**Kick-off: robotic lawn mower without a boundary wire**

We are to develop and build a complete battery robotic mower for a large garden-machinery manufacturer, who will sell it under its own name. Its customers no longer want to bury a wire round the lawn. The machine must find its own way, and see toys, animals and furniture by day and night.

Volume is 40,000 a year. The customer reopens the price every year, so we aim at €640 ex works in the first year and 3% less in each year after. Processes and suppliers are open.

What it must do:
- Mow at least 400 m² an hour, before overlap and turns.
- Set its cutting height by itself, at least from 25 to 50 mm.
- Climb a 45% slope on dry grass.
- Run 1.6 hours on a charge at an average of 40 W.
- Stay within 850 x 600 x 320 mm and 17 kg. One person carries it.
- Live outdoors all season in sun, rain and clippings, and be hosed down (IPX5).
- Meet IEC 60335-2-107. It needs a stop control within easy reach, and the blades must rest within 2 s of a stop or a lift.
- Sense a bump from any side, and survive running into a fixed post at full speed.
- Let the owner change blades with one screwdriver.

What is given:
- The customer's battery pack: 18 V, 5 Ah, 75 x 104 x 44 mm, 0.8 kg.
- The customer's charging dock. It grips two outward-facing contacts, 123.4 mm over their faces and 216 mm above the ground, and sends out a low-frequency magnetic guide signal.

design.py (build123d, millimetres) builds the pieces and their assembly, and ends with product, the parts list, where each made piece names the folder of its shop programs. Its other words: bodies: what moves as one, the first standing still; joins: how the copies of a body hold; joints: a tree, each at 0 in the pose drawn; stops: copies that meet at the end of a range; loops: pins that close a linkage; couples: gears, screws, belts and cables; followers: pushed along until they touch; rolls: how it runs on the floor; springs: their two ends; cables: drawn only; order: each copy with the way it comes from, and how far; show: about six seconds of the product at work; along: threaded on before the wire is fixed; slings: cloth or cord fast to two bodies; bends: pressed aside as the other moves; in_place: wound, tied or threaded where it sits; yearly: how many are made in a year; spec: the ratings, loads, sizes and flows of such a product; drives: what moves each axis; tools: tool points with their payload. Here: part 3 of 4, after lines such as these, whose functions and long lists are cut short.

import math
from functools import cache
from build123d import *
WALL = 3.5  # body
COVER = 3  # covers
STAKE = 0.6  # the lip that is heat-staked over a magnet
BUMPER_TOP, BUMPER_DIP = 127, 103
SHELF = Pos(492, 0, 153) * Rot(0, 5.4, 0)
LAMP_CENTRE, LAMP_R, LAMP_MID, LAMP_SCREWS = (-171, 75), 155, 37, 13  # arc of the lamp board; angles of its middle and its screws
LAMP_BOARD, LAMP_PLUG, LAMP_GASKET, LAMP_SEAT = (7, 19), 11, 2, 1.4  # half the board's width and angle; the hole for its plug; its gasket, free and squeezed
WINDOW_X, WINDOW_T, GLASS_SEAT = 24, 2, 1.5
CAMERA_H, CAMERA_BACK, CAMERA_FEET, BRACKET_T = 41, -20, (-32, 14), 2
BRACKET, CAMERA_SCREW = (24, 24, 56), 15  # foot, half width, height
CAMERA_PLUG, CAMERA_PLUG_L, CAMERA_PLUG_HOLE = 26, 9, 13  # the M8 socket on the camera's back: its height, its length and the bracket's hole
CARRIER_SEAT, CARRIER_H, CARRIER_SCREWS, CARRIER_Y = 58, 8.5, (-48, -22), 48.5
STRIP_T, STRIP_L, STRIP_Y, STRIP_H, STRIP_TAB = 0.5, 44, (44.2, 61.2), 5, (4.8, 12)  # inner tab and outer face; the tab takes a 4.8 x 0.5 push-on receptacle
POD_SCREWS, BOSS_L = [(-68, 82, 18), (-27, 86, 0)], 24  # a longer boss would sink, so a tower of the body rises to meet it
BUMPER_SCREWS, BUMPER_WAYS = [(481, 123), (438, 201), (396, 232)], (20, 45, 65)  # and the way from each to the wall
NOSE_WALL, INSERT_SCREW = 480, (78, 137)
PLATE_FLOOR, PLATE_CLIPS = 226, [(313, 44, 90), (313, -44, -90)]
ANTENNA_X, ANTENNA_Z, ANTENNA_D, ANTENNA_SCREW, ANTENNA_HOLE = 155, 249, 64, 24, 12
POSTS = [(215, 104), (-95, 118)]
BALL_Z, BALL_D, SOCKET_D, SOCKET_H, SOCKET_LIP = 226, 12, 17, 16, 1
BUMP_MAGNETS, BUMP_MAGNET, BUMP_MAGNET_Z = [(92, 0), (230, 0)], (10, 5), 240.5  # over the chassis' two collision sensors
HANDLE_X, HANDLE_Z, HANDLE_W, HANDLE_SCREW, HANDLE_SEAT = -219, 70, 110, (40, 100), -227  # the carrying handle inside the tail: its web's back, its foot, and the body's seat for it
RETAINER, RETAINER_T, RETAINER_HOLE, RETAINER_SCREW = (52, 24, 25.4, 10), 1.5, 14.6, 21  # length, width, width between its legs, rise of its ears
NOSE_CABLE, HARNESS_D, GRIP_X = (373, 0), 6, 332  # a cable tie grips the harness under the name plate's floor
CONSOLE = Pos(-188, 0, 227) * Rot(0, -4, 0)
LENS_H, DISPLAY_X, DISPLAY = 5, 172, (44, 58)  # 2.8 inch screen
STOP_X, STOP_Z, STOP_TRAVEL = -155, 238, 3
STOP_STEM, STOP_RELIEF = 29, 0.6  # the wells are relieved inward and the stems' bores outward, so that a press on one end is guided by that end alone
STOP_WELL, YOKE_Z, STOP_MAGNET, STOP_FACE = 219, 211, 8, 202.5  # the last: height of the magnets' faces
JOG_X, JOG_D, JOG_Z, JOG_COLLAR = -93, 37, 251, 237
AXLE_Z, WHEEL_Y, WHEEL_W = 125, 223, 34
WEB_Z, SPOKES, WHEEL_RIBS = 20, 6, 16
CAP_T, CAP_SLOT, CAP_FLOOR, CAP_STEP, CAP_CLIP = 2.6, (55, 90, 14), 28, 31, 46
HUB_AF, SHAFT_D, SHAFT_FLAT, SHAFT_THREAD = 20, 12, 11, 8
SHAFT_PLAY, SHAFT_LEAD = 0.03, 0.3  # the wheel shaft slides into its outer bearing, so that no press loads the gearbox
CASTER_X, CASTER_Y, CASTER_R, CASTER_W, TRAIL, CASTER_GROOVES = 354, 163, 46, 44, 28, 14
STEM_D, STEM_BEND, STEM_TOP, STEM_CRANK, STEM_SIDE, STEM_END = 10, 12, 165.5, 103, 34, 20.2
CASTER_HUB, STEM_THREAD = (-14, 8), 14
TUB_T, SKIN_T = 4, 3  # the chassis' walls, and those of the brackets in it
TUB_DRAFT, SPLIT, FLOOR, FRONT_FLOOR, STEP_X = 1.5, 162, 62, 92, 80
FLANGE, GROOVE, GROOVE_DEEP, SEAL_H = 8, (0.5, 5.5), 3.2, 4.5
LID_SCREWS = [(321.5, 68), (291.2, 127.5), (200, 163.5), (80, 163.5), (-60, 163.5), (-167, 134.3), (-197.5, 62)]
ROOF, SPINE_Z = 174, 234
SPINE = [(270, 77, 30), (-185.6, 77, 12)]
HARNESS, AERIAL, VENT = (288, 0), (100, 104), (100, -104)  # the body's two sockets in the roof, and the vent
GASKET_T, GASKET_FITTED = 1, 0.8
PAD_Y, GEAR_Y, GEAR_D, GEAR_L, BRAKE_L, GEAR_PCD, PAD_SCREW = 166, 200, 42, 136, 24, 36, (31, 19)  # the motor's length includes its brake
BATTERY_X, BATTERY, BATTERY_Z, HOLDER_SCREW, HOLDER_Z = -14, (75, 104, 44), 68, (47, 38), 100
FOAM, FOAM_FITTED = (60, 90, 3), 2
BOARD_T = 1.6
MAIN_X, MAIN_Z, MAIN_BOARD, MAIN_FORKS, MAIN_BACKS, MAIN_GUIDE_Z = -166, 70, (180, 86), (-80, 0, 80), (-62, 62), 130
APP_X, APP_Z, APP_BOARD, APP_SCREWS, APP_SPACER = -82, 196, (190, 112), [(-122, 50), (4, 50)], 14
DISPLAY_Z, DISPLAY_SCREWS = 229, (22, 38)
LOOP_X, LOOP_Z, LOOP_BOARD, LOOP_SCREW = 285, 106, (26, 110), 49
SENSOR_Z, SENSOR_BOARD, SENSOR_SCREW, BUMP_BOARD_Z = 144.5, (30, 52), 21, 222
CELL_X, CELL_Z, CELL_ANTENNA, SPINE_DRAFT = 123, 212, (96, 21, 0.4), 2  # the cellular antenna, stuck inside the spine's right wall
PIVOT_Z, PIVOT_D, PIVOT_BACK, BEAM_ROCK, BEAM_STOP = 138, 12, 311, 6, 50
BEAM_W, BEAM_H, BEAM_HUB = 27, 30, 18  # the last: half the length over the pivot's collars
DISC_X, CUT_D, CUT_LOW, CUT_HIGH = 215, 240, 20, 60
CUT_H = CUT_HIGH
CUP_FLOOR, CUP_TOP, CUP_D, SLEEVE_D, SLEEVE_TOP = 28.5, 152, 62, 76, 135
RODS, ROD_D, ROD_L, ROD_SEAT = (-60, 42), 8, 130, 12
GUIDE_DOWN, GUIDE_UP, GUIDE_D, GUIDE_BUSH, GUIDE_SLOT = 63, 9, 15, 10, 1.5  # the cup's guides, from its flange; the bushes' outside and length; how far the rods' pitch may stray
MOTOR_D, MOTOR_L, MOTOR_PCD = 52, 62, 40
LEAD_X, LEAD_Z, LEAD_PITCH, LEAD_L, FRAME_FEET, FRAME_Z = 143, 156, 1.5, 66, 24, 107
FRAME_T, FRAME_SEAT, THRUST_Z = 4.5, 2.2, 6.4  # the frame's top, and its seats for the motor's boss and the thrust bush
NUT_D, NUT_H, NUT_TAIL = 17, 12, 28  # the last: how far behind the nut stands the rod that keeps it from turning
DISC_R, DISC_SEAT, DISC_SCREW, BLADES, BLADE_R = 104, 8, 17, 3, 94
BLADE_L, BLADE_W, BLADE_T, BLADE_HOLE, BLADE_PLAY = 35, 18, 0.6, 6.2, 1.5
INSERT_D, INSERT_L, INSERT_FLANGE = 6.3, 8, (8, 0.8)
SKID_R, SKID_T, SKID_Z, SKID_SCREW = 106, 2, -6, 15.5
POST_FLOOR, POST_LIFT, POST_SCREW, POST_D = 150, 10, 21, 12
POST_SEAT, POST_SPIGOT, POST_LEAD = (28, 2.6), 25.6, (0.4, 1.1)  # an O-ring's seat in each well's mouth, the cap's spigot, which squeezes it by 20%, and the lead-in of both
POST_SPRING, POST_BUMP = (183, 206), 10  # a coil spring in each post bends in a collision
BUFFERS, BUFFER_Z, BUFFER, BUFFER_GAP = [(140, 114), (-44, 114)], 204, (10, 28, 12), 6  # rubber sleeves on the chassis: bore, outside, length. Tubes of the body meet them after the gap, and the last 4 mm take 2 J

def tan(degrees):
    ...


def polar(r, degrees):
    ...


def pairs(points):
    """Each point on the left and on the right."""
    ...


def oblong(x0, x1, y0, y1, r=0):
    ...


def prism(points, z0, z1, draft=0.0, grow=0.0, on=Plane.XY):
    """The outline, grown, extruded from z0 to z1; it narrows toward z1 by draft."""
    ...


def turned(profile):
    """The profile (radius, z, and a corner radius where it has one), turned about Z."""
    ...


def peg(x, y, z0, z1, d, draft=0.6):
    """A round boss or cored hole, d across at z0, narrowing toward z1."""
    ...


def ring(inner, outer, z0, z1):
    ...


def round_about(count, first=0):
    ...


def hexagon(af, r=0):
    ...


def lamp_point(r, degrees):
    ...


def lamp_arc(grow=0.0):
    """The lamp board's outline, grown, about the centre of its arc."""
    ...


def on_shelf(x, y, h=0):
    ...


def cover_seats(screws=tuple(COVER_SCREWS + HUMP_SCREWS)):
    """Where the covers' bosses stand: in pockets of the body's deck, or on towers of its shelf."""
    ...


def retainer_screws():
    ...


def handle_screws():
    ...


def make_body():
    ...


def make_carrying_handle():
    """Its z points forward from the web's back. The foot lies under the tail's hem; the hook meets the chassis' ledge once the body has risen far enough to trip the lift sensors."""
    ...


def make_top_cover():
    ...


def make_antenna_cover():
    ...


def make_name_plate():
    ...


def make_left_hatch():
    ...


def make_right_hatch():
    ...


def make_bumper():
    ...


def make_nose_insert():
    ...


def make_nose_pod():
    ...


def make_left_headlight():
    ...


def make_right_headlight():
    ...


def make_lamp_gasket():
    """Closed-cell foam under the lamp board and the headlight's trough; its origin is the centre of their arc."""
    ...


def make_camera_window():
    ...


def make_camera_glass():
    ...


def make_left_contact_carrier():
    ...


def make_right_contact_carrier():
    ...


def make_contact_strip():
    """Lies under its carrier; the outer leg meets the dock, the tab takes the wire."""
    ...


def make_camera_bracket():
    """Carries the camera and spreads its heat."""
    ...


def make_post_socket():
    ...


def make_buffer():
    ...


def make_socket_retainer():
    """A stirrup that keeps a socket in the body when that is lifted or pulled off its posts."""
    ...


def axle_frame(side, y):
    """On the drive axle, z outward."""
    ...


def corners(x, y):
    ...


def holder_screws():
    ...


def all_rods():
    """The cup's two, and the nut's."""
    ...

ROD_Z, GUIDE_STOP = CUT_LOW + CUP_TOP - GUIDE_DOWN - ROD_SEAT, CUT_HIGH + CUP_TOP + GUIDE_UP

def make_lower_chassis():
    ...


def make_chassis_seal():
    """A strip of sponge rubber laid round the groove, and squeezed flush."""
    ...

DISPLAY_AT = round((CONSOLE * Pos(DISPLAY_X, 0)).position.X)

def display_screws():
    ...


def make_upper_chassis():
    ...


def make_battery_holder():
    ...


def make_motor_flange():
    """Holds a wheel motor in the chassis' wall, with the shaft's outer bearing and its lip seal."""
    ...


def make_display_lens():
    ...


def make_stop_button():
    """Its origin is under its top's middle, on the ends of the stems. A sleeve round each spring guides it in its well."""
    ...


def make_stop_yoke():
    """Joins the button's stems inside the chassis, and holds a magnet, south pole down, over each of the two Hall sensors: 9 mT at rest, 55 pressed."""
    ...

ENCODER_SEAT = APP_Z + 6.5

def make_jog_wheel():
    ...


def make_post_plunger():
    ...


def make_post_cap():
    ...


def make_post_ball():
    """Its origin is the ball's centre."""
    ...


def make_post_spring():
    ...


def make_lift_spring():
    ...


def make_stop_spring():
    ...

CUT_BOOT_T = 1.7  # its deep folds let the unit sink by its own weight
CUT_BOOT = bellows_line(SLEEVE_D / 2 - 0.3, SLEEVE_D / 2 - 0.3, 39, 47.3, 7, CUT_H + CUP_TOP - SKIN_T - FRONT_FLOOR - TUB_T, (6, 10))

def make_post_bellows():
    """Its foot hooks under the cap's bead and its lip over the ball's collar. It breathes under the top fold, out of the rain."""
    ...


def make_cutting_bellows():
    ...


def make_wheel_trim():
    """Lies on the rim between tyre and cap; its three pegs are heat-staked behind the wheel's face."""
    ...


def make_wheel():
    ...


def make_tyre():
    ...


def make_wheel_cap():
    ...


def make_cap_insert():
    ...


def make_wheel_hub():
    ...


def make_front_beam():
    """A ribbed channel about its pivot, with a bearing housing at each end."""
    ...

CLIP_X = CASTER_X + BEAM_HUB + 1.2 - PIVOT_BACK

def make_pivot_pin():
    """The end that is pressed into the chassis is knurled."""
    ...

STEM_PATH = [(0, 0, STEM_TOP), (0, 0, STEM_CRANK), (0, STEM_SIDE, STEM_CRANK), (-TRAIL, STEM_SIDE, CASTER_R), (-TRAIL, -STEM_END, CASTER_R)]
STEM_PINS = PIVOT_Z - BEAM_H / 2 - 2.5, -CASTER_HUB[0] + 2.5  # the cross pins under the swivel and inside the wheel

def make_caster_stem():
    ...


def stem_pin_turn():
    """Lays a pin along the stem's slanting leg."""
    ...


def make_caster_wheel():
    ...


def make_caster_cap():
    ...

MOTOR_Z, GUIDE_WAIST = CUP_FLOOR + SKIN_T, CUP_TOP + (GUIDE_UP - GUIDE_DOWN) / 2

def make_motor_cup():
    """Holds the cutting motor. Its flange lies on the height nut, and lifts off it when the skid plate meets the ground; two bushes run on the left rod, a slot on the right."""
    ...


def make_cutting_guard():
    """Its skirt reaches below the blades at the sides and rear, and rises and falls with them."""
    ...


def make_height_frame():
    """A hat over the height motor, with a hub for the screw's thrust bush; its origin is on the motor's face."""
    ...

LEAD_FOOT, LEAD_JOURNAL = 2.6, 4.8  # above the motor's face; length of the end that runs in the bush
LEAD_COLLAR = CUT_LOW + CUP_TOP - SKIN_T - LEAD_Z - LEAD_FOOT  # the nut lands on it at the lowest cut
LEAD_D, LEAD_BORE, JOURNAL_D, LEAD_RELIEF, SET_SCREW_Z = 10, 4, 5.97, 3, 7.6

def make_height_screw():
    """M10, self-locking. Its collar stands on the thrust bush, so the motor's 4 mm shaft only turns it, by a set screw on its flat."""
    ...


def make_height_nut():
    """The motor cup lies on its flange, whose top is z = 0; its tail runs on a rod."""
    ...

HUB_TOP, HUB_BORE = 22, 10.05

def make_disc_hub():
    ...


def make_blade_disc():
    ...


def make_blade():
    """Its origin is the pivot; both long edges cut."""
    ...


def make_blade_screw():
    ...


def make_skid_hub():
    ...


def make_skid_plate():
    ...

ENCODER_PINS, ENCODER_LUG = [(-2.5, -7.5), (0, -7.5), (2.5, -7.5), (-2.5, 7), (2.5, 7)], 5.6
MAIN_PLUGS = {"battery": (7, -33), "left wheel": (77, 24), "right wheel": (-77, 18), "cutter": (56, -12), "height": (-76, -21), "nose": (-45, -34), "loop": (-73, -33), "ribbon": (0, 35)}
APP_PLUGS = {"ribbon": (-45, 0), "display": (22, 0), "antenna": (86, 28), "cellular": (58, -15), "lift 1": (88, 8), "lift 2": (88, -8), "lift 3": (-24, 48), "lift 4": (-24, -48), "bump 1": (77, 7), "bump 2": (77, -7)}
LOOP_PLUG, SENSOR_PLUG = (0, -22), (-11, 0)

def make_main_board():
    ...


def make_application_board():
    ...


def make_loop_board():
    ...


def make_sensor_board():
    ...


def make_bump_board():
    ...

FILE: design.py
def make_lamp_board():
    """An arc about (-LAMP_R, 0)."""
    with BuildPart() as plate:
        with BuildSketch(Pos(-LAMP_R, 0)):
            add(lamp_arc())
            with Locations(polar(LAMP_R, LAMP_SCREWS), polar(LAMP_R, -LAMP_SCREWS)):
                Circle(1.6, mode=Mode.SUBTRACT)
        extrude(amount=BOARD_T)
    return plate.part


# ======== Bought parts, each to its standard or data sheet
def make_turned(profile, *cuts):
    with BuildPart() as part:
        add(turned(profile))
        if cuts:
            add(cuts, mode=Mode.SUBTRACT)
    return part.part


def make_ring(inner, outer, high):
    """A washer, shim or bearing's inner ring."""
    return make_turned([(inner / 2, 0), (outer / 2, 0), (outer / 2, high), (inner / 2, high)])


def key_socket(af, top, deep):
    return prism(hexagon(af), top - deep, top + 1)


def cross_recess(d, top):
    return [turn * prism([(-0.45 * d, top + 0.1), (0, top - 0.55 * d), (0.45 * d, top + 0.1)], -0.11 * d, 0.11 * d, on=Plane.XZ) for turn in round_about(2)]


def pan_head(wide, high):
    return [(wide / 2, 0), (wide / 2, 0.55 * high), (0.44 * wide, 0.82 * high), (0.33 * wide, high), (0, high)]

def shank(d, long):
    return [(0, -long), (0.39 * d, -long), (d / 2, 0.12 * d - long), (d / 2, 0)]


def make_tapping_screw(d, long):
    wide, high = {2.2: (4.2, 1.8), 2.9: (5.5, 2.4), 3.5: (6.6, 2.9), 4.2: (8, 3.5)}[d]
    return make_turned([(0, -long), (0.1 * d, -long), (d / 2, 0.8 * d - long), (d / 2, 0), *pan_head(wide, high)], *cross_recess(d, high))


def make_pan_screw(long):
    """ISO 7045, M3"""
    return make_turned([*shank(3, long), *pan_head(5.6, 2.4)], *cross_recess(3, 2.4))


def make_button_screw(long):
    """ISO 7380, M4"""
    return make_turned([*shank(4, long), (3.8, 0), (3.8, 0.35), (3, 1.4), (1.6, 2.2), (0, 2.2)], key_socket(2.5, 2.2, 1.3))


def make_cap_screw(d, long):
    """ISO 4762"""
    wide, key = {2.5: (4.5, 2), 4: (7, 3)}[d]
    return make_turned([*shank(d, long), (wide / 2, 0), (wide / 2, 0.9 * d), (0.45 * wide, d), (0, d)], key_socket(key, d, 0.55 * d))


def make_set_screw():
    return make_turned([*shank(3, 4), (0, 0)], key_socket(1.5, 0, 1.5))


def make_nut(d, af, high, collar=0):
    r, corner = af / 2, af / math.sqrt(3)
    with BuildPart() as nut:
        add(turned([(d / 2, 0), (r - 0.1, 0), (corner + 0.1, 0.12 * high), (corner + 0.1, 0.88 * high), (r - 0.1, high), *([(r - 0.4, high), (0.8 * r, high + collar)] if collar else []), (d / 2, high + collar)]))
        add(prism(hexagon(af), 0, high + collar), mode=Mode.INTERSECT)
    return nut.part


BEARINGS = {6801: (12, 21, 5, 14.9), 6900: (10, 22, 6, 13.8), 608: (8, 22, 7, 12.5)}  # bore, outside, width, inner ring


def make_inner_ring(size):
    d, _, wide, shoulder = BEARINGS[size]
    return make_ring(d, shoulder, wide)


def make_outer_ring(size):
    """With its balls and seals."""
    _, d, wide, shoulder = BEARINGS[size]
    low = [(shoulder / 2 + 0.25, 0.3), (d / 2 - 1.5, 0.3), (d / 2 - 1.5, 0), (d / 2 - 0.3, 0), (d / 2, 0.3)]
    return make_turned([*low, *((r, wide - z) for r, z in low[::-1])])


def make_o_ring(inner, cord):
    with BuildPart() as seal:
        Torus((inner + cord) / 2, cord / 2)
    return seal.part


def make_shaft_seal():
    """12 x 22 x 7, type AS, with its lips on the shaft; the air side is at z = 0."""
    lip = (SHAFT_D - SHAFT_PLAY) / 2
    return make_turned([(10.65, 0), (11, 0.7), (11, 6.3), (10.65, 7), (9.8, 7), (9.6, 6.6), (9.6, 2), (8.1, 2), (7.8, 3), (8.8, 4.6), (8.1, 6.6), (7.6, 6.6), (lip, 5), (7.4, 2), (7.4, 1.3), (lip, 0.7), (lip, 0.3), (7.5, 0)])


def make_flanged_bush(d, long, flange):
    """Wall and flange are 1 thick; the flange's underside is z = 0."""
    r, end = d / 2, 1 - long
    return make_turned([(r, end), (r + 0.5, end), (r + 1, end + 0.8), (r + 1, 0), (flange / 2, 0), (flange / 2, 1), (r + 0.3, 1), (r, 0.7)])


def make_guide_bush():
    """Its bore is as pressed in."""
    r, outer, long = ROD_D / 2 + 0.03, GUIDE_BUSH / 2, GUIDE_BUSH
    return make_turned([(r, 0), (outer - 0.3, 0), (outer, 0.5), (outer, long), (r + 0.4, long), (r, long - 0.4)])


def make_circlip():
    """DIN 471, 12 x 1"""
    with BuildPart() as clip_ring:
        with BuildSketch():
            with Locations((0, 0.36)):
                Circle(7.2)
            with Locations((0, -6.2)):
                Rectangle(10, 5.6)
            Circle(9, mode=Mode.INTERSECT)
            Circle(5.75, mode=Mode.SUBTRACT)
            with Locations((0, -7)):
                Rectangle(3.3, 8, mode=Mode.SUBTRACT)
            with Locations((3.35, -6.5), (-3.35, -6.5)):
                Circle(0.85, mode=Mode.SUBTRACT)
        extrude(amount=1)
    return clip_ring.part


def make_spring_pin():
    """ISO 8752, 3 x 16"""
    return make_turned([(0.9, -16), (1.2, -16), (1.5, -15.4), (1.5, -0.6), (1.2, 0), (0.9, 0)], prism(oblong(-0.18, 0.18, -2, 0), -17, 1))


def make_dowel(d, long, chamfer_size):
    """A guide rod, or a disc magnet."""
    r, c = d / 2, chamfer_size
    return make_turned([(0, 0), (r - c, 0), (r, c), (r, long - c), (r - c, long), (0, long)])


def make_insert():
    """Its flange bears on top of the disc, and the blade screw's shoulder on its lower end, z = 0."""
    r, (wide, thick) = INSERT_D / 2, INSERT_FLANGE
    return make_turned([(2.1, 0), (r - 0.15, 0), (r, 0.5), (r, INSERT_L), (wide / 2, INSERT_L), (wide / 2, INSERT_L + thick), (2, INSERT_L + thick), (2, 1), (2.1, 0.9)])


SOCKET_TAIL, PLUG_SEAT, PLUG_BEND, PLUG_ARM = 19, -4.5, 26, 29  # M12 connector; the plug's front end, from the socket's seat


def make_harness_socket():
    """M12 A, front mount, with an M16 x 1.5 tail; its seat is z = 0."""
    return make_turned([(0, -SOCKET_TAIL), (3.2, -SOCKET_TAIL), (3.2, -15), (8, -15), (8, 0), (10, 0), (10, 3.6), (9.6, 4), (6, 4), (6, -5), (4.2, -5), (4.2, 3.5), (0, 3.5)])


def make_harness_plug():
    """M12 A, angled; the cable leaves along +y."""
    with BuildPart() as plug:
        add(turned([(0, 9), (4.35, 9), (4.35, 0), (5.6, 0), (6, 0.4), (6, 8.5), (10, 8.5), (10, 14), (9.2, 14), (9.2, PLUG_BEND), (0, PLUG_BEND)]))
        with Locations((0, 0, PLUG_BEND)):
            Sphere(9.5)
        add([Plane.XZ.location * peg(0, PLUG_BEND, start, end, d, 0) for start, end, d in ((0, 10 - PLUG_ARM, 18), (10 - PLUG_ARM, -PLUG_ARM, 17.4))])
    return plug.part


SMA_D, SMA_PITCH, SMA_L, SMA_TAIL, SMA_MATE, SMA_PLUG_L = 6.35, 0.706, 15, 10, 4.5, 18  # thread 1/4-36 UNS


def make_aerial_socket():
    """SMA bulkhead jack, fitted from behind; its flange's face is z = 0."""
    r = SMA_D / 2
    return make_turned([(0, -SMA_TAIL), (2, -SMA_TAIL), (2, -2), (5.5, -2), (5.5, 0), (r, 0), (r, SMA_L - 0.4), (r - 0.4, SMA_L), (0, SMA_L)])


def make_aerial_plug():
    with BuildPart() as plug:
        add([make_nut(SMA_D, 8, 8), turned([(0, SMA_MATE), (3.5, SMA_MATE), (3.5, 9), (2.2, 10), (2.2, SMA_PLUG_L), (0, SMA_PLUG_L)])])
    return plug.part


TIE_HEAD = 6.2


def make_cable_tie():
    """3.6 x 300, drawn tight round a cuff of the cutting bellows."""
    r = CUT_BOOT[0][0] + CUT_BOOT_T - 0.2
    with BuildPart() as tie:
        add([ring(2 * r, 2 * r + 2.4, -1.8, 1.8), prism(oblong(r + 0.4, r + 5, -3.2, 3.2, 0.8), -TIE_HEAD / 2, TIE_HEAD / 2)])
    return tie.part


def make_harness_tie():
    """3.6 x 140, drawn tight round the harness, which lies along x, and a bridge of the body over it."""
    r = HARNESS_D / 2
    loop = [(r, -r, r - 0.1), (r, r + WALL), (-r, r + WALL), (-r, -r, r - 0.1)]
    with BuildPart() as tie:
        add([prism(loop, -1.8, 1.8, grow=1.2, on=Plane.YZ), prism(oblong(-TIE_HEAD / 2, TIE_HEAD / 2, -3.2, 3.2, 0.8), -r - 0.4, -r - 5)])
        add(prism(loop, -2, 2, on=Plane.YZ), mode=Mode.SUBTRACT)
    return tie.part


def make_battery_pad():
    long, wide, thick = FOAM
    with BuildPart() as pad:
        Box(long, wide, thick, align=(Align.CENTER, Align.CENTER, Align.MIN))
    return pad.part


def make_cellular_antenna():
    with BuildPart() as foil:
        Box(*CELL_ANTENNA, align=(Align.CENTER, Align.CENTER, Align.MIN))
    return foil.part


def make_vent_plug():
    with BuildPart() as vent:
        add([turned([(3.5, -10), (6, -10), (6, 3.5), (7.5, 3.5), (7.5, 6), (6.5, 7), (0, 7), (0, 3), (3.5, 3)]), make_nut(10, 17, 3.5)])
        add([turn * prism(oblong(3, 9, -1.5, 1.5), 4, 5.2) for turn in round_about(4)], mode=Mode.SUBTRACT)
    return vent.part


def motor_can(d, long, pilot_d, shaft_d, screws, screw_d, deep, seams):
    """A round motor or gearmotor: its face is z = 0, its boss and shaft point up."""
    r, c = d / 2, d / 40
    grooves = [p for z in seams for p in ((r, -z - 0.25), (r - 0.4, -z), (r, -z + 0.25))]
    with BuildPart() as can:
        add(turned([(0, -long), (r - c, -long), (r, c - long), *grooves, (r, -c), (r - c, 0), (pilot_d / 2, 0), (pilot_d / 2, 2), (shaft_d / 2 + 0.1, 2), (shaft_d / 2 + 0.1, -shaft_d), (0, -shaft_d)]))
        add([peg(*at, 0, -deep, screw_d, 0) for at in screws], mode=Mode.SUBTRACT)
    return can.part


def bolt_circle(d):
    return [polar(d / 2, a) for a in range(45, 360, 90)]


def make_wheel_motor():
    """Gearbox, motor and, at the rear, the spring-applied brake."""
    return motor_can(GEAR_D, GEAR_L, 17, SHAFT_D, bolt_circle(GEAR_PCD), 4, 9, (GEAR_L - BRAKE_L, GEAR_L - BRAKE_L - 14, 58, 12))


HUB_SEAT = WHEEL_Y - GEAR_Y  # from the gearbox's face
SHAFT_END = HUB_SEAT + WEB_Z + 14.6


def make_wheel_shaft():
    """The wheel's nut draws its washer against the shoulder, so that no plastic carries the preload."""
    r, thread, shoulder, end = (SHAFT_D - SHAFT_PLAY) / 2, SHAFT_THREAD / 2, HUB_SEAT + WEB_Z, SHAFT_END
    profile = [(0, 0.2 - SHAFT_D), (r, 0.2 - SHAFT_D), (r, shoulder - SHAFT_LEAD), (r - SHAFT_LEAD, shoulder), (thread, shoulder), (thread, end - 1), (thread - 1, end), (0, end)]
    return make_turned(profile, prism(oblong(SHAFT_FLAT - SHAFT_D / 2, 9, -9, 9), HUB_SEAT + 2, shoulder))


def make_cutting_motor():
    return motor_can(MOTOR_D, MOTOR_L, 22, 12, bolt_circle(MOTOR_PCD), 4, 8, (MOTOR_L - 10, 8))


def make_cutting_shaft():
    """A shoulder, a flat for the disc's hub, a journal for the skid plate's bearing and a tapped end."""
    shoulder, journal, end = MOTOR_Z - HUB_TOP, MOTOR_Z - 1.2, MOTOR_Z - SKID_Z - 0.2
    return make_turned([(0, -11.8), (6, -11.8), (6, shoulder), (5, shoulder), (5, journal), (4, journal), (4, end - 0.4), (3.6, end), (2, end), (2, end - 12), (0, end - 12)], prism(oblong(4, 9, -9, 9), shoulder, journal))


def make_height_motor():
    """Gearbox, motor and the encoder's cap."""
    return motor_can(22, 59, 12, 4, bolt_circle(17), 2.5, 4, (53.7, 21.7, 5))


def make_height_shaft():
    return make_turned([(0, -4), (2, -4), (2, 11.6), (1.6, 12), (0, 12)], prism(oblong(1.5, 3, -3, 3), 4, 13))


def make_battery():
    long, wide, high = BATTERY
    with BuildPart() as pack:
        add(prism(oblong(-long / 2, long / 2, -wide / 2, wide / 2, 5), 0, high))
        fillet(pack.edges().group_by(Axis.Z)[0] + pack.edges().group_by(Axis.Z)[-1], 3)
    return pack.part


CAMERA_L = 32


def make_camera():
    """Its back is z = 0 and its lens the z axis; two infrared emitters stand below the lens, and an M8 socket behind."""
    with BuildPart() as camera:
        add(prism(oblong(-20, 20, -33, 12, 3), 0, CAMERA_L))
        add([peg(0, CAMERA_PLUG - CAMERA_H, 0, -CAMERA_PLUG_L, 8, 0), peg(0, 0, CAMERA_L, CAMERA_L + 9, 14, 0), *(peg(x, -24, CAMERA_L, CAMERA_L + 8, 11, 0) for x in (11, -11))])
        add([peg(0, 0, CAMERA_L + 8, CAMERA_L + 9, 10, 0), *(peg(x, 0, 0, 6, 3, 0) for x in (CAMERA_SCREW, -CAMERA_SCREW))], mode=Mode.SUBTRACT)
    return camera.part


def make_antenna():
    r = ANTENNA_D / 2
    return make_turned([(0, 0), (r, 0), (r, 9), (r - 2, 14), (r - 8, 17), (0, 18)], *(peg(0, y, 0, 7, 3, 0) for y in (ANTENNA_SCREW, -ANTENNA_SCREW)))


def make_display():
    """The glass and backlight on their carrier, whose top is z = 0."""
    (w, h), (x, y) = DISPLAY, DISPLAY_SCREWS
    with BuildPart() as display:
        add([prism(oblong(-x - 3, x + 3, -y - 5, y + 5, 1), -BOARD_T, 0), prism(oblong(-w / 2 - 2.5, w / 2 + 2.5, -h / 2 - 5, h / 2 + 5), 0, 3.8)])
        add([peg(*at, -2, 1, 2.5, 0) for at in corners(x, y)], mode=Mode.SUBTRACT)
    return display.part


def make_encoder():
    with BuildPart() as encoder:
        add([prism(oblong(-6, 6, -6.6, 6.6, 0.8), -6.5, 0), peg(0, 0, 0, 7, 7, 0)])
        add([prism(oblong(x - 0.3, x + 0.3, -1.05, 1.05), -9.5, -6) for x in (ENCODER_LUG, -ENCODER_LUG)])
        for x, y in ENCODER_PINS:
            add([prism(oblong(x - 0.4, x + 0.4, y - 0.2, y + 0.2), -10, -4.8), prism(oblong(x - 0.4, x + 0.4, *sorted((y, 0.8 * y))), -5.2, -4.8)])
        add(peg(0, 0, -3, 8, 5.1, 0), mode=Mode.SUBTRACT)
    return encoder.part


def make_encoder_shaft():
    return make_turned([(0, -2.4), (2.5, -2.4), (2.5, 7.55), (3, 7.55), (3, 24.5), (2.5, 25), (0, 25)], prism(oblong(-4, 4, -0.5, 0.5), 17, 26))  # knurled and split


# ======== Assembly. The product's frame has the mower's left at +x and its nose at -y
MOWER, FLIP, SIDES = Rot(0, 0, -90), Rot(180, 0, 0), (1, -1)
HARNESS_Z, AERIAL_Z, GASKET_SUNK = ROOF + GASKET_FITTED + PLUG_SEAT, ROOF - TUB_T - GASKET_FITTED, (GASKET_T - GASKET_FITTED) / 2
CELL_Y = TUB_T + (CELL_Z - SPLIT) * tan(SPINE_DRAFT) - SPINE[0][1]
GRIP = (GRIP_X, 0, PLATE_FLOOR - WALL - HARNESS_D / 2)


def at(x, y, z):
    return MOWER * Pos(x, y, z)


def place(x, y, z):
    """A point or direction of the mower in the product's frame."""
    return [round(y, 2), round(-x, 2), round(z, 2)]


if __name__ == "__main__":
    shelf, cutter, lead, beam_at = MOWER * SHELF, at(DISC_X, 0, CUT_H), at(LEAD_X, 0, LEAD_Z), at(CASTER_X, 0, PIVOT_Z)
    pads, gears, wheels = ([MOWER * axle_frame(side, y) for side in SIDES] for y in (PAD_Y, GEAR_Y, WHEEL_Y))
    swivels = [at(CASTER_X, side * CASTER_Y, 0) for side in SIDES]
    casters = [swivel * Pos(-TRAIL, 0, CASTER_R) * Rot(90, 0, 0) for swivel in swivels]
    caster_seats = [*(swivel * Pos(0, 0, z) for swivel in swivels for z in (PIVOT_Z - BEAM_H / 2, PIVOT_Z + BEAM_H / 2 - 6)), *(caster * Pos(0, 0, z) for caster in casters for z in (CASTER_HUB[0], CASTER_HUB[1] - 6))]
    posts = [at(x, y, 0) for x, y in pairs(POSTS)]
    pivots = [cutter * turn * Pos(BLADE_R, 0) for turn in round_about(BLADES)]
    stop_stems = [at(STOP_X, side * STOP_STEM, 0) for side in SIDES]
    pivot, camera_at, encoder_at = at(0, 0, PIVOT_Z) * Plane.YZ.location, shelf * Pos(CAMERA_BACK, 0, CAMERA_H) * Plane.YZ.location, at(JOG_X, 0, ENCODER_SEAT)
    sensors = [at(x, y, SENSOR_Z) * (FLIP if x > 0 else Rot(0, 180, 0)) for x, y in pairs(POSTS)]  # their plugs face the middle
    bump_boards = [at(x, y, BUMP_BOARD_Z - BOARD_T) for x, y in BUMP_MAGNETS]
    under_shelf_at = lambda points: [shelf * Pos(*point) * Pos(0, 0, -WALL) * FLIP for point in pairs(points)]

    wheel, tyre, trim, wheel_cap, cap_insert, wheel_hub, flange = make_wheel(), make_tyre(), make_wheel_trim(), make_wheel_cap(), make_cap_insert(), make_wheel_hub(), make_motor_flange()
    stem, caster_wheel, caster_cap, blade, blade_screw = make_caster_stem(), make_caster_wheel(), make_caster_cap(), make_blade(), make_blade_screw()
    plunger, post_cap, ball, socket, post_boot = make_post_plunger(), make_post_cap(), make_post_ball(), make_post_socket(), make_post_bellows()
    post_spring, lift_spring, stop_spring = make_post_spring(), make_lift_spring(), make_stop_spring()
    strip, lamp_board, sensor_board, wheel_motor, wheel_shaft = make_contact_strip(), make_lamp_board(), make_sensor_board(), make_wheel_motor(), make_wheel_shaft()
    inner, outer = ({size: make(size) for size in BEARINGS} for make in (make_inner_ring, make_outer_ring))
    small, medium, long, large = (make_tapping_screw(*size) for size in ((2.9, 9.5), (3.5, 13), (3.5, 25), (4.2, 16)))
    lamp_screw, display_screw, bracket_screw = make_tapping_screw(2.9, 13), make_tapping_screw(2.2, 6.5), make_tapping_screw(3.5, 9.5)
    m2, m3, m4, button = make_cap_screw(2.5, 8), make_pan_screw(8), make_cap_screw(4, 10), make_button_screw(12)
    lock_nut, wheel_nut, magnet, stop_magnet, rod = make_nut(10, 16, 8.4, 3), make_nut(SHAFT_THREAD, 13, 6.8, 2.4), make_dowel(6, 3, 0.15), make_dowel(3, 2, 0.15), make_dowel(ROD_D, ROD_L, 0.8)
    retainer, bonded_seal, tie = make_socket_retainer(), make_ring(4.5, 7, 1), make_cable_tie()
    shaft_seal, flange_ring, stem_ring, bush, spring_pin, insert = make_shaft_seal(), make_o_ring(47, 2), make_o_ring(7.5, 2), make_flanged_bush(PIVOT_D, 9, 20), make_spring_pin(), make_insert()
    buffer, bump_board, bump_magnet, guide_bush, lamp_gasket, post_ring = make_buffer(), make_bump_board(), make_dowel(*BUMP_MAGNET, 0.15), make_guide_bush(), make_lamp_gasket(), make_o_ring(25, 1.5)
    swivel_spacer, wheel_spacer, camera_screw = make_ring(10.2, 13, BEAM_H - 12), make_ring(10.2, 13, CASTER_HUB[1] - CASTER_HUB[0] - 12), make_pan_screw(6)
    wheel_washer, caster_shim, stop_shim, board_spacer = make_ring(9, 28, 3), make_ring(10.06, 16, 1), make_ring(8.06, 14, 0.5), make_ring(3.6, 7, APP_SPACER)

    assembly = Compound(children=[
        MOWER * make_lower_chassis(),  # Lower chassis-1
        at(0, 0, SPLIT - (GROOVE_DEEP + SEAL_H) / 2) * make_chassis_seal(),  # Chassis seal-1
        MOWER * make_upper_chassis(),  # Upper chassis-1
        *[at(x, y, SPLIT + TUB_T) * large for x, y in pairs(LID_SCREWS)],  # Chassis screw
        at(*HARNESS, ROOF + GASKET_FITTED) * make_harness_socket(),  # Harness socket-1
        at(*HARNESS, ROOF - GASKET_SUNK) * make_ring(16, 20, GASKET_T),  # Harness gasket-1
        at(*HARNESS, ROOF - TUB_T) * FLIP * make_nut(16, 19, 3),  # Harness nut-1
        at(*HARNESS, HARNESS_Z) * make_harness_plug(),  # Harness plug-1
        at(*AERIAL, AERIAL_Z) * make_aerial_socket(),  # Aerial socket-1
        at(*AERIAL, AERIAL_Z - GASKET_SUNK) * make_ring(SMA_D, 11, GASKET_T),  # Aerial gasket-1
        at(*AERIAL, ROOF) * make_nut(SMA_D, 9.5, 2),  # Aerial nut-1
        at(*AERIAL, AERIAL_Z + SMA_L - SMA_MATE) * make_aerial_plug(),  # Aerial plug-1
        at(*VENT, ROOF + GASKET_FITTED) * make_vent_plug(),  # Vent plug-1
        at(*VENT, ROOF - GASKET_SUNK) * make_ring(12, 16.5, GASKET_T),  # Vent gasket-1
        at(*VENT, ROOF - TUB_T) * FLIP * make_nut(12, 15, 2.8),  # Vent nut-1
        at(BATTERY_X, 0, BATTERY_Z) * make_battery(),  # Battery-1
        at(BATTERY_X, 0, HOLDER_Z) * make_battery_holder(),  # Battery holder-1
        at(BATTERY_X, 0, BATTERY_Z + BATTERY[2]) * make_battery_pad(),  # Battery pad-1
        *[at(x, y, HOLDER_Z + COVER) * large for x, y in holder_screws()],  # Holder screw
        at(MAIN_X, 0, MAIN_Z + MAIN_BOARD[1] / 2) * Plane.YZ.location * make_main_board(),  # Main board-1
        at(LOOP_X, 0, LOOP_Z) * make_loop_board(),  # Loop board-1
        *[at(LOOP_X, side * LOOP_SCREW, LOOP_Z + BOARD_T) * small for side in SIDES],  # Loop board screw
        *[on * sensor_board for on in sensors],  # Sensor board
        *[on * Pos(0, side * SENSOR_SCREW, BOARD_T) * small for on in sensors for side in SIDES],  # Sensor board screw
        *[on * bump_board for on in bump_boards],  # Bump board
        *[on * Pos(0, side * SENSOR_SCREW) * FLIP * small for on in bump_boards for side in SIDES],  # Bump board screw
        at(CELL_X, CELL_Y, CELL_Z) * Rot(-90 - SPINE_DRAFT, 0, 0) * make_cellular_antenna(),  # Cellular antenna-1
        *[at(x, y, BUFFER_Z) * buffer for x, y in pairs(BUFFERS)],  # Buffer
        at(APP_X, 0, APP_Z - BOARD_T) * make_application_board(),  # Application board-1
        *[at(x, y, APP_Z) * board_spacer for x, y in pairs(APP_SCREWS)],  # Board spacer
        *[at(x, y, APP_Z - BOARD_T) * FLIP * long for x, y in pairs(APP_SCREWS)],  # Application board screw
        at(DISPLAY_AT, 0, DISPLAY_Z) * make_display(),  # Display-1
        *[at(x, y, DISPLAY_Z - BOARD_T) * FLIP * display_screw for x, y in display_screws()],  # Display screw
        MOWER * CONSOLE * make_display_lens(),  # Display lens-1
        encoder_at * Rot(0, 0, -90) * make_encoder(),  # Encoder-1
        encoder_at * Rot(0, 0, -90) * make_encoder_shaft(),  # Encoder shaft-1
        encoder_at * make_jog_wheel(),  # Jog wheel-1
        at(JOG_X, 0, JOG_COLLAR - 1.6) * make_o_ring(11, 2),  # Jog wheel O-ring-1
        at(STOP_X, 0, YOKE_Z) * make_stop_button(),  # Stop button-1
        at(STOP_X, 0, YOKE_Z) * make_stop_yoke(),  # Stop yoke-1
        *[at(STOP_X, side * STOP_MAGNET, STOP_FACE) * stop_magnet for side in SIDES],  # Stop magnet
        *[on * Pos(0, 0, YOKE_Z - COVER) * FLIP * medium for on in stop_stems],  # Yoke screw
        *[on * Pos(0, 0, STOP_WELL - 1.6) * stem_ring for on in stop_stems],  # Stop O-ring
        *[on * Pos(0, 0, STOP_WELL) * stop_shim for on in stop_stems],  # Stop shim
        *[on * Pos(0, 0, STOP_WELL + 0.5) * stop_spring for on in stop_stems],  # Stop spring
        *[on * flange for on in pads],  # Motor flange
        *[on * Pos(0, 0, 0.78) * flange_ring for on in pads],  # Flange O-ring
        *[on * Pos(x, y, 3.5) * large for on in pads for x, y in corners(*PAD_SCREW)],  # Flange screw
        *[on * wheel_motor for on in gears],  # Wheel motor
        *[on * wheel_shaft for on in gears],  # Wheel shaft
        *[on * Pos(x, y, 3) * bonded_seal for on in gears for x, y in bolt_circle(GEAR_PCD)],  # Bonded seal
        *[on * Pos(x, y, 4) * m4 for on in gears for x, y in bolt_circle(GEAR_PCD)],  # Wheel motor screw
        *[on * Pos(0, 0, 3) * outer[6801] for on in gears],  # Axle bearing outer
        *[on * Pos(0, 0, 3) * inner[6801] for on in gears],  # Axle bearing inner
        *[on * Pos(0, 0, 16) * FLIP * shaft_seal for on in gears],  # Shaft seal
        *[on * wheel_hub for on in wheels],  # Wheel hub
        *[on * wheel for on in wheels],  # Wheel
        *[on * tyre for on in wheels],  # Tyre
        *[on * trim for on in wheels],  # Wheel trim
        *[on * Pos(0, 0, WEB_Z) * wheel_washer for on in wheels],  # Wheel washer
        *[on * Pos(0, 0, WEB_Z + 3) * wheel_nut for on in wheels],  # Wheel nut
        *[on * wheel_cap for on in wheels],  # Wheel cap
        *[on * Pos(0, 0, CAP_FLOOR) * cap_insert for on in wheels],  # Cap insert
        pivot * Pos(0, 0, PIVOT_BACK) * make_pivot_pin(),  # Pivot pin-1
        pivot * Pos(0, 0, PIVOT_BACK + CLIP_X + 0.05) * make_circlip(),  # Pivot circlip-1
        beam_at * make_front_beam(),  # Front beam-1
        *[beam_at * Rot(0, side * 90, 0) * Pos(0, 0, BEAM_HUB) * bush for side in SIDES],  # Pivot bush
        *[on * stem for on in swivels],  # Caster stem
        *[on * outer[6900] for on in caster_seats],  # Caster bearing outer
        *[on * inner[6900] for on in caster_seats],  # Caster bearing inner
        *[on * Pos(0, 0, -1) * caster_shim for on in caster_seats[::2]],  # Caster shim
        *[on * Pos(0, 0, 6) * swivel_spacer for on in caster_seats[:4:2]],  # Swivel spacer
        *[on * Pos(0, 0, 6) * wheel_spacer for on in caster_seats[4::2]],  # Caster spacer
        *[on * Pos(0, 0, 6) * lock_nut for on in caster_seats[1::2]],  # Caster nut
        *[on * turn * Pos(0, 0, 8) * spring_pin for turn in (Pos(0, 0, STEM_PINS[0]) * Rot(90, 0, 0), Pos(-TRAIL, STEM_PINS[1], CASTER_R) * stem_pin_turn()) for on in swivels],  # Caster pin
        *[on * caster_wheel for on in casters],  # Caster wheel
        *[on * caster_cap for on in casters],  # Caster cap
        *[at(x, y, ROD_Z) * rod for x, y in all_rods()],  # Guide rod
        lead * make_height_frame(),  # Height frame-1
        *[at(LEAD_X, side * FRAME_FEET, FRAME_Z + SKIN_T) * medium for side in SIDES],  # Frame screw
        lead * make_height_motor(),  # Height motor-1
        lead * make_height_shaft(),  # Height shaft-1
        *[lead * Pos(x, y, FRAME_T) * m2 for x, y in bolt_circle(17)],  # Height motor screw
        lead * Pos(0, 0, THRUST_Z) * make_flanged_bush(6, 4, 12),  # Thrust bush-1
        lead * Pos(0, 0, LEAD_FOOT) * make_height_screw(),  # Height screw-1
        lead * Pos(5.5, 0, LEAD_FOOT + SET_SCREW_Z) * Rot(0, 90, 0) * make_set_screw(),  # Set screw-1
        at(LEAD_X, 0, CUT_H + CUP_TOP - SKIN_T) * make_height_nut(),  # Height nut-1
        at(DISC_X, 0, FRONT_FLOOR + TUB_T) * make_cutting_bellows(),  # Cutting bellows-1
        *[at(DISC_X, 0, z) * tie for z in (FRONT_FLOOR + TUB_T + TIE_HEAD / 2, CUT_H + CUP_TOP - SKIN_T - TIE_HEAD / 2)],  # Bellows tie
        cutter * make_motor_cup(),  # Motor cup-1
        *[cutter * Pos(*RODS, CUP_TOP + z) * turn * guide_bush for z, turn in ((GUIDE_BUSH - GUIDE_DOWN, FLIP), (GUIDE_UP - GUIDE_BUSH, Pos()))],  # Guide bush
        cutter * Pos(0, 0, MOTOR_Z - 0.58) * make_o_ring(46, 1.5),  # Cup O-ring-1
        cutter * make_cutting_guard(),  # Cutting guard-1
        cutter * Pos(0, 0, MOTOR_Z) * FLIP * make_cutting_motor(),  # Cutting motor-1
        cutter * Pos(0, 0, MOTOR_Z) * FLIP * make_cutting_shaft(),  # Cutting shaft-1
        *[cutter * Pos(x, y, CUP_FLOOR - COVER) * FLIP * button for x, y in bolt_circle(MOTOR_PCD)],  # Cutting motor screw
        cutter * make_disc_hub(),  # Disc hub-1
        cutter * make_blade_disc(),  # Blade disc-1
        *[cutter * turn * Pos(DISC_SCREW, 0, DISC_SEAT) * FLIP * button for turn in round_about(BLADES, 60)],  # Disc screw
        *[on * Pos(0, 0, BLADE_PLAY) * insert for on in pivots],  # Blade insert
        *[on * blade for on in pivots],  # Blade
        *[on * blade_screw for on in pivots],  # Blade screw
        cutter * Pos(0, 0, SKID_Z) * make_skid_hub(),  # Skid hub-1
        cutter * Pos(0, 0, SKID_Z) * outer[608],  # Skid bearing outer-1
        cutter * Pos(0, 0, SKID_Z) * inner[608],  # Skid bearing inner-1
        cutter * Pos(0, 0, SKID_Z - SKID_T) * make_skid_plate(),  # Skid plate-1
        *[cutter * turn * Pos(SKID_SCREW, 0, SKID_Z - SKID_T) * FLIP * small for turn in round_about(3)],  # Skid plate screw
        cutter * Pos(0, 0, SKID_Z) * FLIP * make_ring(4.3, 12, 1),  # Centre washer-1
        cutter * Pos(0, 0, SKID_Z - 1) * FLIP * button,  # Centre screw-1
        *[on * Pos(0, 0, POST_FLOOR) * plunger for on in posts],  # Post plunger
        *[on * Pos(0, 0, POST_FLOOR + STAKE) * magnet for on in posts],  # Post magnet
        *[on * Pos(0, 0, POST_FLOOR + 3) * lift_spring for on in posts],  # Lift spring
        *[on * Pos(0, 0, ROOF - POST_SEAT[1] + 0.75) * post_ring for on in posts],  # Post O-ring
        *[on * Pos(0, 0, ROOF) * post_cap for on in posts],  # Post cap
        *[on * Pos(side * POST_SCREW, 0, ROOF + SKIN_T) * medium for on in posts for side in SIDES],  # Post cap screw
        *[on * Pos(0, 0, POST_SPRING[0]) * post_spring for on in posts],  # Post spring
        *[on * Pos(0, 0, BALL_Z) * ball for on in posts],  # Post ball
        *[on * Pos(0, 0, ROOF + SKIN_T) * post_boot for on in posts],  # Post bellows
        *[on * Pos(0, 0, BALL_Z) * socket for on in posts],  # Post socket
        *[on * Pos(0, 0, BALL_Z - SOCKET_H / 2 - RETAINER_T) * retainer for on in posts],  # Socket retainer
        *[at(x, y, z - RETAINER_T) * FLIP * small for x, y, z in retainer_screws()],  # Retainer screw
        MOWER * make_body(),  # Body-1
        *[at(x, y, BUMP_MAGNET_Z) * bump_magnet for x, y in BUMP_MAGNETS],  # Bump magnet

        at(HANDLE_X, 0, 0) * Plane.YZ.location * make_carrying_handle(),  # Carrying handle-1
        *[at(HANDLE_SEAT - WALL, y, z) * Rot(0, -90, 0) * medium for y, z in handle_screws()],  # Handle screw
        at(*GRIP) * make_harness_tie(),  # Harness grip-1
        MOWER * make_top_cover(),  # Top cover-1
        MOWER * make_antenna_cover(),  # Antenna cover-1
        *[at(x, y, z - WALL) * FLIP * medium for x, y, z in cover_seats()],  # Cover screw
        MOWER * make_name_plate(),  # Name plate-1
        MOWER * make_left_hatch(),  # Left hatch-1
        MOWER * make_right_hatch(),  # Right hatch-1
        MOWER * make_bumper(),  # Bumper-1
        *[at(x, y, BUMPER_TOP - WALL) * FLIP * medium for x, y in pairs(BUMPER_SCREWS)],  # Bumper screw
        MOWER * make_nose_insert(),  # Nose insert-1
        *[at(NOSE_WALL - 2.1, side * INSERT_SCREW[0], INSERT_SCREW[1]) * Rot(0, -90, 0) * medium for side in SIDES],  # Nose insert screw
        shelf * make_nose_pod(),  # Nose pod-1
        *[on * medium for on in under_shelf_at(POD_SCREWS)],  # Pod screw
        shelf * Pos(WINDOW_X - WINDOW_T, 0) * Plane.YZ.location * make_camera_window(),  # Camera window-1
        shelf * Pos(WINDOW_X - WINDOW_T + GLASS_SEAT, 0, CAMERA_H) * Plane.YZ.location * make_camera_glass(),  # Camera glass-1
        shelf * Pos(0, 0, CARRIER_SEAT + STRIP_T) * make_left_contact_carrier(),  # Left contact carrier-1
        shelf * Pos(0, 0, CARRIER_SEAT + STRIP_T) * make_right_contact_carrier(),  # Right contact carrier-1
        *[shelf * Pos(sum(CARRIER_SCREWS) / 2, 0, CARRIER_SEAT) * turn * strip for turn in round_about(2)],  # Contact strip
        *[shelf * Pos(x, side * CARRIER_Y, CARRIER_SEAT - COVER) * FLIP * small for side in SIDES for x in CARRIER_SCREWS],  # Contact screw
        shelf * make_camera_bracket(),  # Camera bracket-1
        *[on * bracket_screw for on in under_shelf_at([CAMERA_FEET])],  # Bracket screw
        camera_at * make_camera(),  # Camera-1
        *[camera_at * Pos(side * CAMERA_SCREW, 0, -BRACKET_T) * FLIP * camera_screw for side in SIDES],  # Camera screw
        shelf * make_left_headlight(),  # Left headlight-1
        shelf * make_right_headlight(),  # Right headlight-1
        *[shelf * Pos(x, y, (LAMP_SEAT - LAMP_GASKET) / 2) * Rot(0, 0, math.copysign(LAMP_MID, y)) * lamp_gasket for x, y in pairs([LAMP_CENTRE])],  # Lamp gasket
        *[shelf * Pos(x, y, LAMP_SEAT) * Rot(0, 0, math.copysign(LAMP_MID, y)) * lamp_board for x, y in pairs([lamp_point(LAMP_R, 0)])],  # Lamp board
        *[on * lamp_screw for on in under_shelf_at([lamp_point(LAMP_R, a) for a in (-LAMP_SCREWS, LAMP_SCREWS)])],  # Lamp screw
        at(ANTENNA_X, 0, ANTENNA_Z) * make_antenna(),  # Antenna-1
        *[at(ANTENNA_X, side * ANTENNA_SCREW, ANTENNA_Z - WALL) * FLIP * m3 for side in SIDES],  # Antenna screw
    ])


def made(name, material, finish, **more):
    return {name: {"folder": name.lower().replace(" ", "_"), "material": material, "finish": finish, **more}}


def standard(size, *names):
    return {name: {"bought": size} for name in names}


def stainless(size, *names, locked=False):
    return {name: {"bought": f"{size} A2" + " with locking patch" * locked, "finish": "stainless steel"} for name in names}


def unit(name, bought, material, finish, grams, **more):
    return {name: {"bought": bought, "material": material, "finish": finish, "grams": grams, **more}}


def thread(male, d, pitch, start, end):
    return {"male": male, "d": d, "pitch": pitch, "from": [round(v, 2) for v in start], "to": [round(v, 2) for v in end]}


def tapped(points, d, pitch, deep):
    return [thread(False, d, pitch, (x, y, 0), (x, y, deep)) for x, y in points]


def copies(name, *numbers):
    return [f"{name}-{k}" for k in numbers]


def all_of(name, count):
    return copies(name, *range(1, count + 1))


def one(*names):
    return [f"{name}-1" for name in names]


def put(names, way=None, travel=40):
    return {"put": names, **({"from": place(*way), "travel": travel} if way else {})}


def joint(name, kind, on, moves, point, axis, **more):
    return {"name": name, "type": kind, "on": on, "moves": moves, "at": place(*point), "axis": place(*axis), **more}


def spring(copy, start, end):
    return {"copy": copy, "from": [start[0], place(*start[1:])], "to": [end[0], place(*end[1:])]}


def cable(d, finish, *points):
    """Each point is a body, a place and the way the cable runs there."""
    return {"d": d, "finish": finish, "through": [[body, place(*point), place(*way)] for body, point, way in points]}


def main_plug(name):
    u, v = MAIN_PLUGS[name]
    return "chassis", (MAIN_X + BOARD_T + 2, u, MAIN_Z + MAIN_BOARD[1] / 2 + v), AHEAD


def app_plug(name, way):
    u, v = APP_PLUGS[name]
    return "chassis", (APP_X + u, v, APP_Z + 2), way


def under_plug(name):
    u, v = APP_PLUGS[name]
    return "chassis", (APP_X + u, v, APP_Z - BOARD_T - 2), UP


def bump_plug(k):
    x, y = BUMP_MAGNETS[k]
    return "chassis", (x + SENSOR_PLUG[0], y, BUMP_BOARD_Z + 2), BACK


UP, DOWN, AHEAD, BACK, LEFT, RIGHT = (0, 0, 1), (0, 0, -1), (1, 0, 0), (-1, 0, 0), (0, 1, 0), (0, -1, 0)
SHELF_UP, SHELF_AHEAD = (tuple(Vector(on_shelf(*way)) - SHELF.position) for way in (UP, AHEAD))
SHELF_DOWN = tuple(-v for v in SHELF_UP)
HANDS = [(1, "left", 1), (2, "right", -1)]
POLES = [(1, "red rubber"), (-1, "black rubber")]
GREY, DARK, BLACK, WHITE = "#545557 plastic", "#3a3b3d plastic", "#1d1d1f plastic", "#f2f2f4 plastic"
WHEEL_MOTOR = "brushless planetary gear motor 42 mm, 18 V 30 W, 68:1, 40 rpm, 5 N m, with Hall sensors and spring-applied brake (12 V 5 W, 0.1 N m on the motor's own shaft), lead at the rear"
CUTTING_MOTOR = "brushless motor 52 mm, 18 V 60 W, 2300 rpm, 0.2 N m, sealed, with Hall sensors, bears 12 A for 0.5 s when braked"
HEIGHT_MOTOR = "DC gear motor 22 mm, 12 V, 84:1, 90 rpm, 0.25 N m, with Hall encoder"
CASTER_BEARING, SKID_BEARING = "sealed ball bearing 6900-2RS, 10 x 22 x 6", "sealed ball bearing 608-2RS, 8 x 22 x 7"
ENCODER = "rotary encoder 11 mm, 20 detents, 20 pulses, knurled split shaft 25, push switch 6 N"
SCREW_TURNS = (CUT_HIGH - CUT_LOW) / LEAD_PITCH * 360  # degrees, from the highest cut to the lowest
FOUR_POSTS, POST_BEND = [(k, x, y) for k, (x, y) in enumerate(pairs(POSTS), 1)], sum(POST_SPRING) / 2
POST_SWING = round(math.degrees(math.asin(POST_BUMP / (BALL_Z - POST_BEND))), 1)
LAMP_SPLICE, DOCK_SPLICE = ("body", (352, 0, 213)), ("body", (420, 0, 186))  # where the nose harness branches

product = {
    "name": "Wire-free robotic lawn mower",
    "yearly": 40000,
    "pieces": {
        **made("Body", "ASA", GREY), **made("Top cover", "ASA", WHITE), **made("Antenna cover", "ASA", GREY), **made("Name plate", "ASA", WHITE),
        **made("Left hatch", "ASA", GREY), **made("Right hatch", "ASA", GREY), **made("Bumper", "PP", DARK), **made("Nose insert", "ASA", GREY), **made("Nose pod", "ASA", WHITE),
        **made("Left headlight", "PC", "#e6eef8 plastic"), **made("Right headlight", "PC", "#e6eef8 plastic"), **made("Camera window", "PC", "#2b2c2e plastic"),
        **made("Left contact carrier", "PA6-GF30", DARK), **made("Right contact carrier", "PA6-GF30", DARK), **made("Contact strip", "phosphor bronze", "nickel"),
        **made("Camera bracket", "aluminium 5052-H32", "aluminium"), **made("Post socket", "rubber EPDM", "black rubber"), **made("Socket retainer", "stainless steel 304", "stainless steel"),
        **made("Carrying handle", "PP-GF30", BLACK), **made("Buffer", "rubber EPDM", "black rubber"), **made("Lamp gasket", "foam", "black foam"),
        **made("Lower chassis", "PP-GF30", BLACK), **made("Upper chassis", "ASA", GREY),
        **made("Battery holder", "PP-GF30", BLACK), **made("Motor flange", "PA6-GF30", BLACK), **made("Display lens", "PC", "#17181b plastic"),
        **made("Stop button", "ASA", "#e5322d plastic"), **made("Stop yoke", "acetal (POM)", WHITE, set=True), **made("Jog wheel", "PC", DARK),
        **made("Post plunger", "acetal (POM)", WHITE, set=True), **made("Post cap", "acetal (POM)", BLACK), **made("Post ball", "stainless steel 303", "stainless steel"),
        **made("Post spring", "stainless spring steel 301", "stainless steel", flexible=True), **made("Lift spring", "stainless spring steel 301", "stainless steel"), **made("Stop spring", "stainless spring steel 301", "stainless steel"),
        **made("Post bellows", "rubber EPDM", "black rubber"), **made("Cutting bellows", "rubber EPDM", "black rubber"),
        **made("Wheel", "PP-GF30", BLACK), **made("Wheel trim", "ASA", "#b9bbbe plastic", set=True), **made("Tyre", "TPE", "#2c2c2e rubber"), **made("Wheel cap", "ASA", GREY), **made("Cap insert", "ASA", "#f4511e plastic"),
        **made("Wheel hub", "sintered stainless steel", "stainless steel"), **made("Front beam", "PA6-GF30", BLACK), **made("Pivot pin", "stainless steel 303", "stainless steel"),
        **made("Caster stem", "mild steel S235", "zinc steel", threads=[thread(True, STEM_D, 1.5, STEM_PATH[0], (0, 0, STEM_TOP - STEM_THREAD)), thread(True, STEM_D, 1.5, STEM_PATH[-1], (-TRAIL, STEM_THREAD - STEM_END, CASTER_R))]),
        **made("Caster wheel", "PP", DARK), **made("Caster cap", "PP", DARK),
        **made("Motor cup", "PA6-GF30", BLACK), **made("Cutting guard", "PP-GF30", BLACK), **made("Height frame", "PA6-GF30", BLACK),
        **made("Height screw", "stainless steel 303", "stainless steel", threads=[thread(True, LEAD_D, LEAD_PITCH, (0, 0, LEAD_L), (0, 0, LEAD_COLLAR + LEAD_RELIEF))]),
        **made("Height nut", "acetal (POM)", WHITE, threads=tapped([(0, 0)], LEAD_D, LEAD_PITCH, NUT_H)),
        **made("Disc hub", "aluminium A380", "aluminium", threads=tapped([polar(DISC_SCREW, a) for a in range(60, 360, 120)], 4, 0.7, HUB_TOP)),
        **made("Blade disc", "PA6-GF30", BLACK), **made("Blade", "stainless steel 420", "stainless steel"),
        **made("Blade screw", "bolt steel 23MnB4", "zinc steel"), **made("Skid hub", "PA6-GF30", BLACK), **made("Skid plate", "aluminium 5052-H32", "aluminium"),
        **{key: value for name in ("Main", "Application", "Loop", "Sensor", "Bump") for key, value in made(f"{name} board", "FR4", "#1d6b3c plastic").items()}, **made("Lamp board", "FR4", WHITE),
        **stainless("TAPPING 4.2x16", "Chassis screw", "Holder screw", "Flange screw"),
        **stainless("TAPPING 3.5x13", "Yoke screw", "Frame screw", "Post cap screw", "Cover screw", "Bumper screw", "Nose insert screw", "Pod screw", "Handle screw"), **stainless("TAPPING 3.5x9.5", "Bracket screw"),
        **stainless("TAPPING 2.9x9.5", "Loop board screw", "Sensor board screw", "Bump board screw", "Skid plate screw", "Contact screw", "Retainer screw"), **stainless("TAPPING 2.9x13", "Lamp screw"),
        **stainless("TAPPING 2.2x6.5", "Display screw"), **stainless("TAPPING 3.5x25", "Application board screw"),
        **stainless("ISO4762 M4x10", "Wheel motor screw", locked=True), **stainless("ISO4762 M2.5x8", "Height motor screw", locked=True), **stainless("ISO4026 M3x4", "Set screw", locked=True),
        **stainless("ISO7380 M4x12", "Cutting motor screw", "Disc screw", "Centre screw", locked=True), **stainless("ISO7045 M3x6", "Camera screw", locked=True), **stainless("ISO7045 M3x8", "Antenna screw", locked=True),
        **standard("ISO7040 M8", "Wheel nut"), **standard("ISO7040 M10", "Caster nut"),
        **standard("BEARING 6801", "Axle bearing outer", "Axle bearing inner"),
        **standard("ORING 47x2", "Flange O-ring"), **standard("ORING 11x2", "Jog wheel O-ring"), **standard("ORING 7.5x2", "Stop O-ring"), **standard("ORING 46x1.5", "Cup O-ring"), **standard("ORING 25x1.5", "Post O-ring"),
        **standard("MAGNET 3x2", "Stop magnet"), **standard("MAGNET 6x3", "Post magnet"), **standard("MAGNET 10x5", "Bump magnet"), **standard("ISO2338 8x130", "Guide rod"),
        **unit("Caster bearing outer", CASTER_BEARING, "bearing steel", "steel", 6.5), **unit("Caster bearing inner", CASTER_BEARING, "bearing steel", "steel", 3),
        **unit("Skid bearing outer", SKID_BEARING, "bearing steel", "steel", 8.5), **unit("Skid bearing inner", SKID_BEARING, "bearing steel", "steel", 3.5),
        **unit("Blade insert", "knurled press-in insert M4, 6.3 x 8, flange 8, counterbored, self-locking", "brass", "brass", 1.5, threads=[thread(False, 4, 0.7, (0, 0, 1), (0, 0, INSERT_L + INSERT_FLANGE[1]))]),
        **unit("Wheel motor", WHEEL_MOTOR, "steel and aluminium", "steel", 890, threads=tapped(bolt_circle(GEAR_PCD), 4, 0.7, -9)),
        **unit("Wheel shaft", WHEEL_MOTOR, "steel C45", "steel", 57, threads=[thread(True, SHAFT_THREAD, 1.25, (0, 0, SHAFT_END), (0, 0, HUB_SEAT + WEB_Z))]),
        **unit("Cutting motor", CUTTING_MOTOR, "steel and aluminium", "aluminium", 520, threads=tapped(bolt_circle(MOTOR_PCD), 4, 0.7, -8)),
        **unit("Cutting shaft", CUTTING_MOTOR, "steel C45", "steel", 33, threads=[thread(False, 4, 0.7, (0, 0, MOTOR_Z - SKID_Z - 0.2), (0, 0, MOTOR_Z - SKID_Z - 12.2))]),
        **unit("Height motor", HEIGHT_MOTOR, "steel and zinc", "steel", 86, threads=tapped(bolt_circle(17), 2.5, 0.45, -4)), **unit("Height shaft", HEIGHT_MOTOR, "steel C45", "steel", 2),
        **unit("Encoder", ENCODER, "zinc steel", "zinc steel", 4.5), **unit("Encoder shaft", ENCODER, "aluminium", "aluminium", 1.75),
        **unit("Battery", "lithium-ion battery pack 18 V 5 Ah, with protection board and thermistor", "cells in ABS", "#2456a6 plastic", 800),
        **unit("Camera", "camera module with vision processor and infrared lamp, 18 V 6 W, IP67", "aluminium", "black paint", 130, threads=tapped([(side * CAMERA_SCREW, 0) for side in SIDES], 3, 0.5, 6)),
        **unit("Antenna", "multi-band satellite antenna 64 mm, active, 3.3 V", "ceramic in ABS", BLACK, 110, threads=tapped(pairs([(0, ANTENNA_SCREW)]), 3, 0.5, 7)),
        **unit("Cellular antenna", "flexible LTE antenna 96 x 21, 698 to 2690 MHz, self-adhesive, with U.FL lead", "polyimide", BLACK, 1.2),
        **unit("Display", "colour TFT display module 2.8 inch, 320 x 240, 3.3 V 0.3 W", "glass and FR4", BLACK, 35),
        **unit("Camera glass", "cover glass 50 x 24 x 1.1, coated", "glass", "#14262b glass", 3.3),
        **unit("Chassis seal", "EPDM sponge sealing strip 3.5 x 4.5, 1480 long", "foam", "black foam", 12),
        **unit("Vent plug", "vent plug M12 x 1.5 with PTFE membrane, IP68", "pa6", BLACK, 2.5, threads=[thread(True, 12, 1.5, (0, 0, 0), (0, 0, -10))]),
        **unit("Vent nut", "thin panel nut M12x1.5, hexagon 15, 2.8 thick, brass", "brass", "nickel", 2.27, threads=tapped([(0, 0)], 12, 1.5, 2.8)),
        **unit("Harness socket", "circular connector M12 A, 12 pins, panel, front mount, 30 V, 1.5 A", "brass, nickel plated", "nickel", 21.6, threads=[thread(True, 16, 1.5, (0, 0, 0), (0, 0, -15)), thread(False, 12, 1, (0, 0, 4), (0, 0, -5))]),
        **unit("Harness nut", "thin panel nut M16x1.5, hexagon 19, 3 thick, brass", "brass, nickel plated", "nickel", 2.8, threads=tapped([(0, 0)], 16, 1.5, 3)),
        **unit("Harness plug", "circular cable plug M12 A, 12 pins, angled, 30 V, 1.5 A", "pa66 and brass", BLACK, 23, threads=[thread(True, 12, 1, (0, 0, 0), (0, 0, 8.5))]),
        **unit("Aerial socket", "SMA bulkhead jack, long thread, IP67", "brass, gold plated", "gold", 5.5, threads=[thread(True, SMA_D, SMA_PITCH, (0, 0, SMA_L), (0, 0, 0))]),
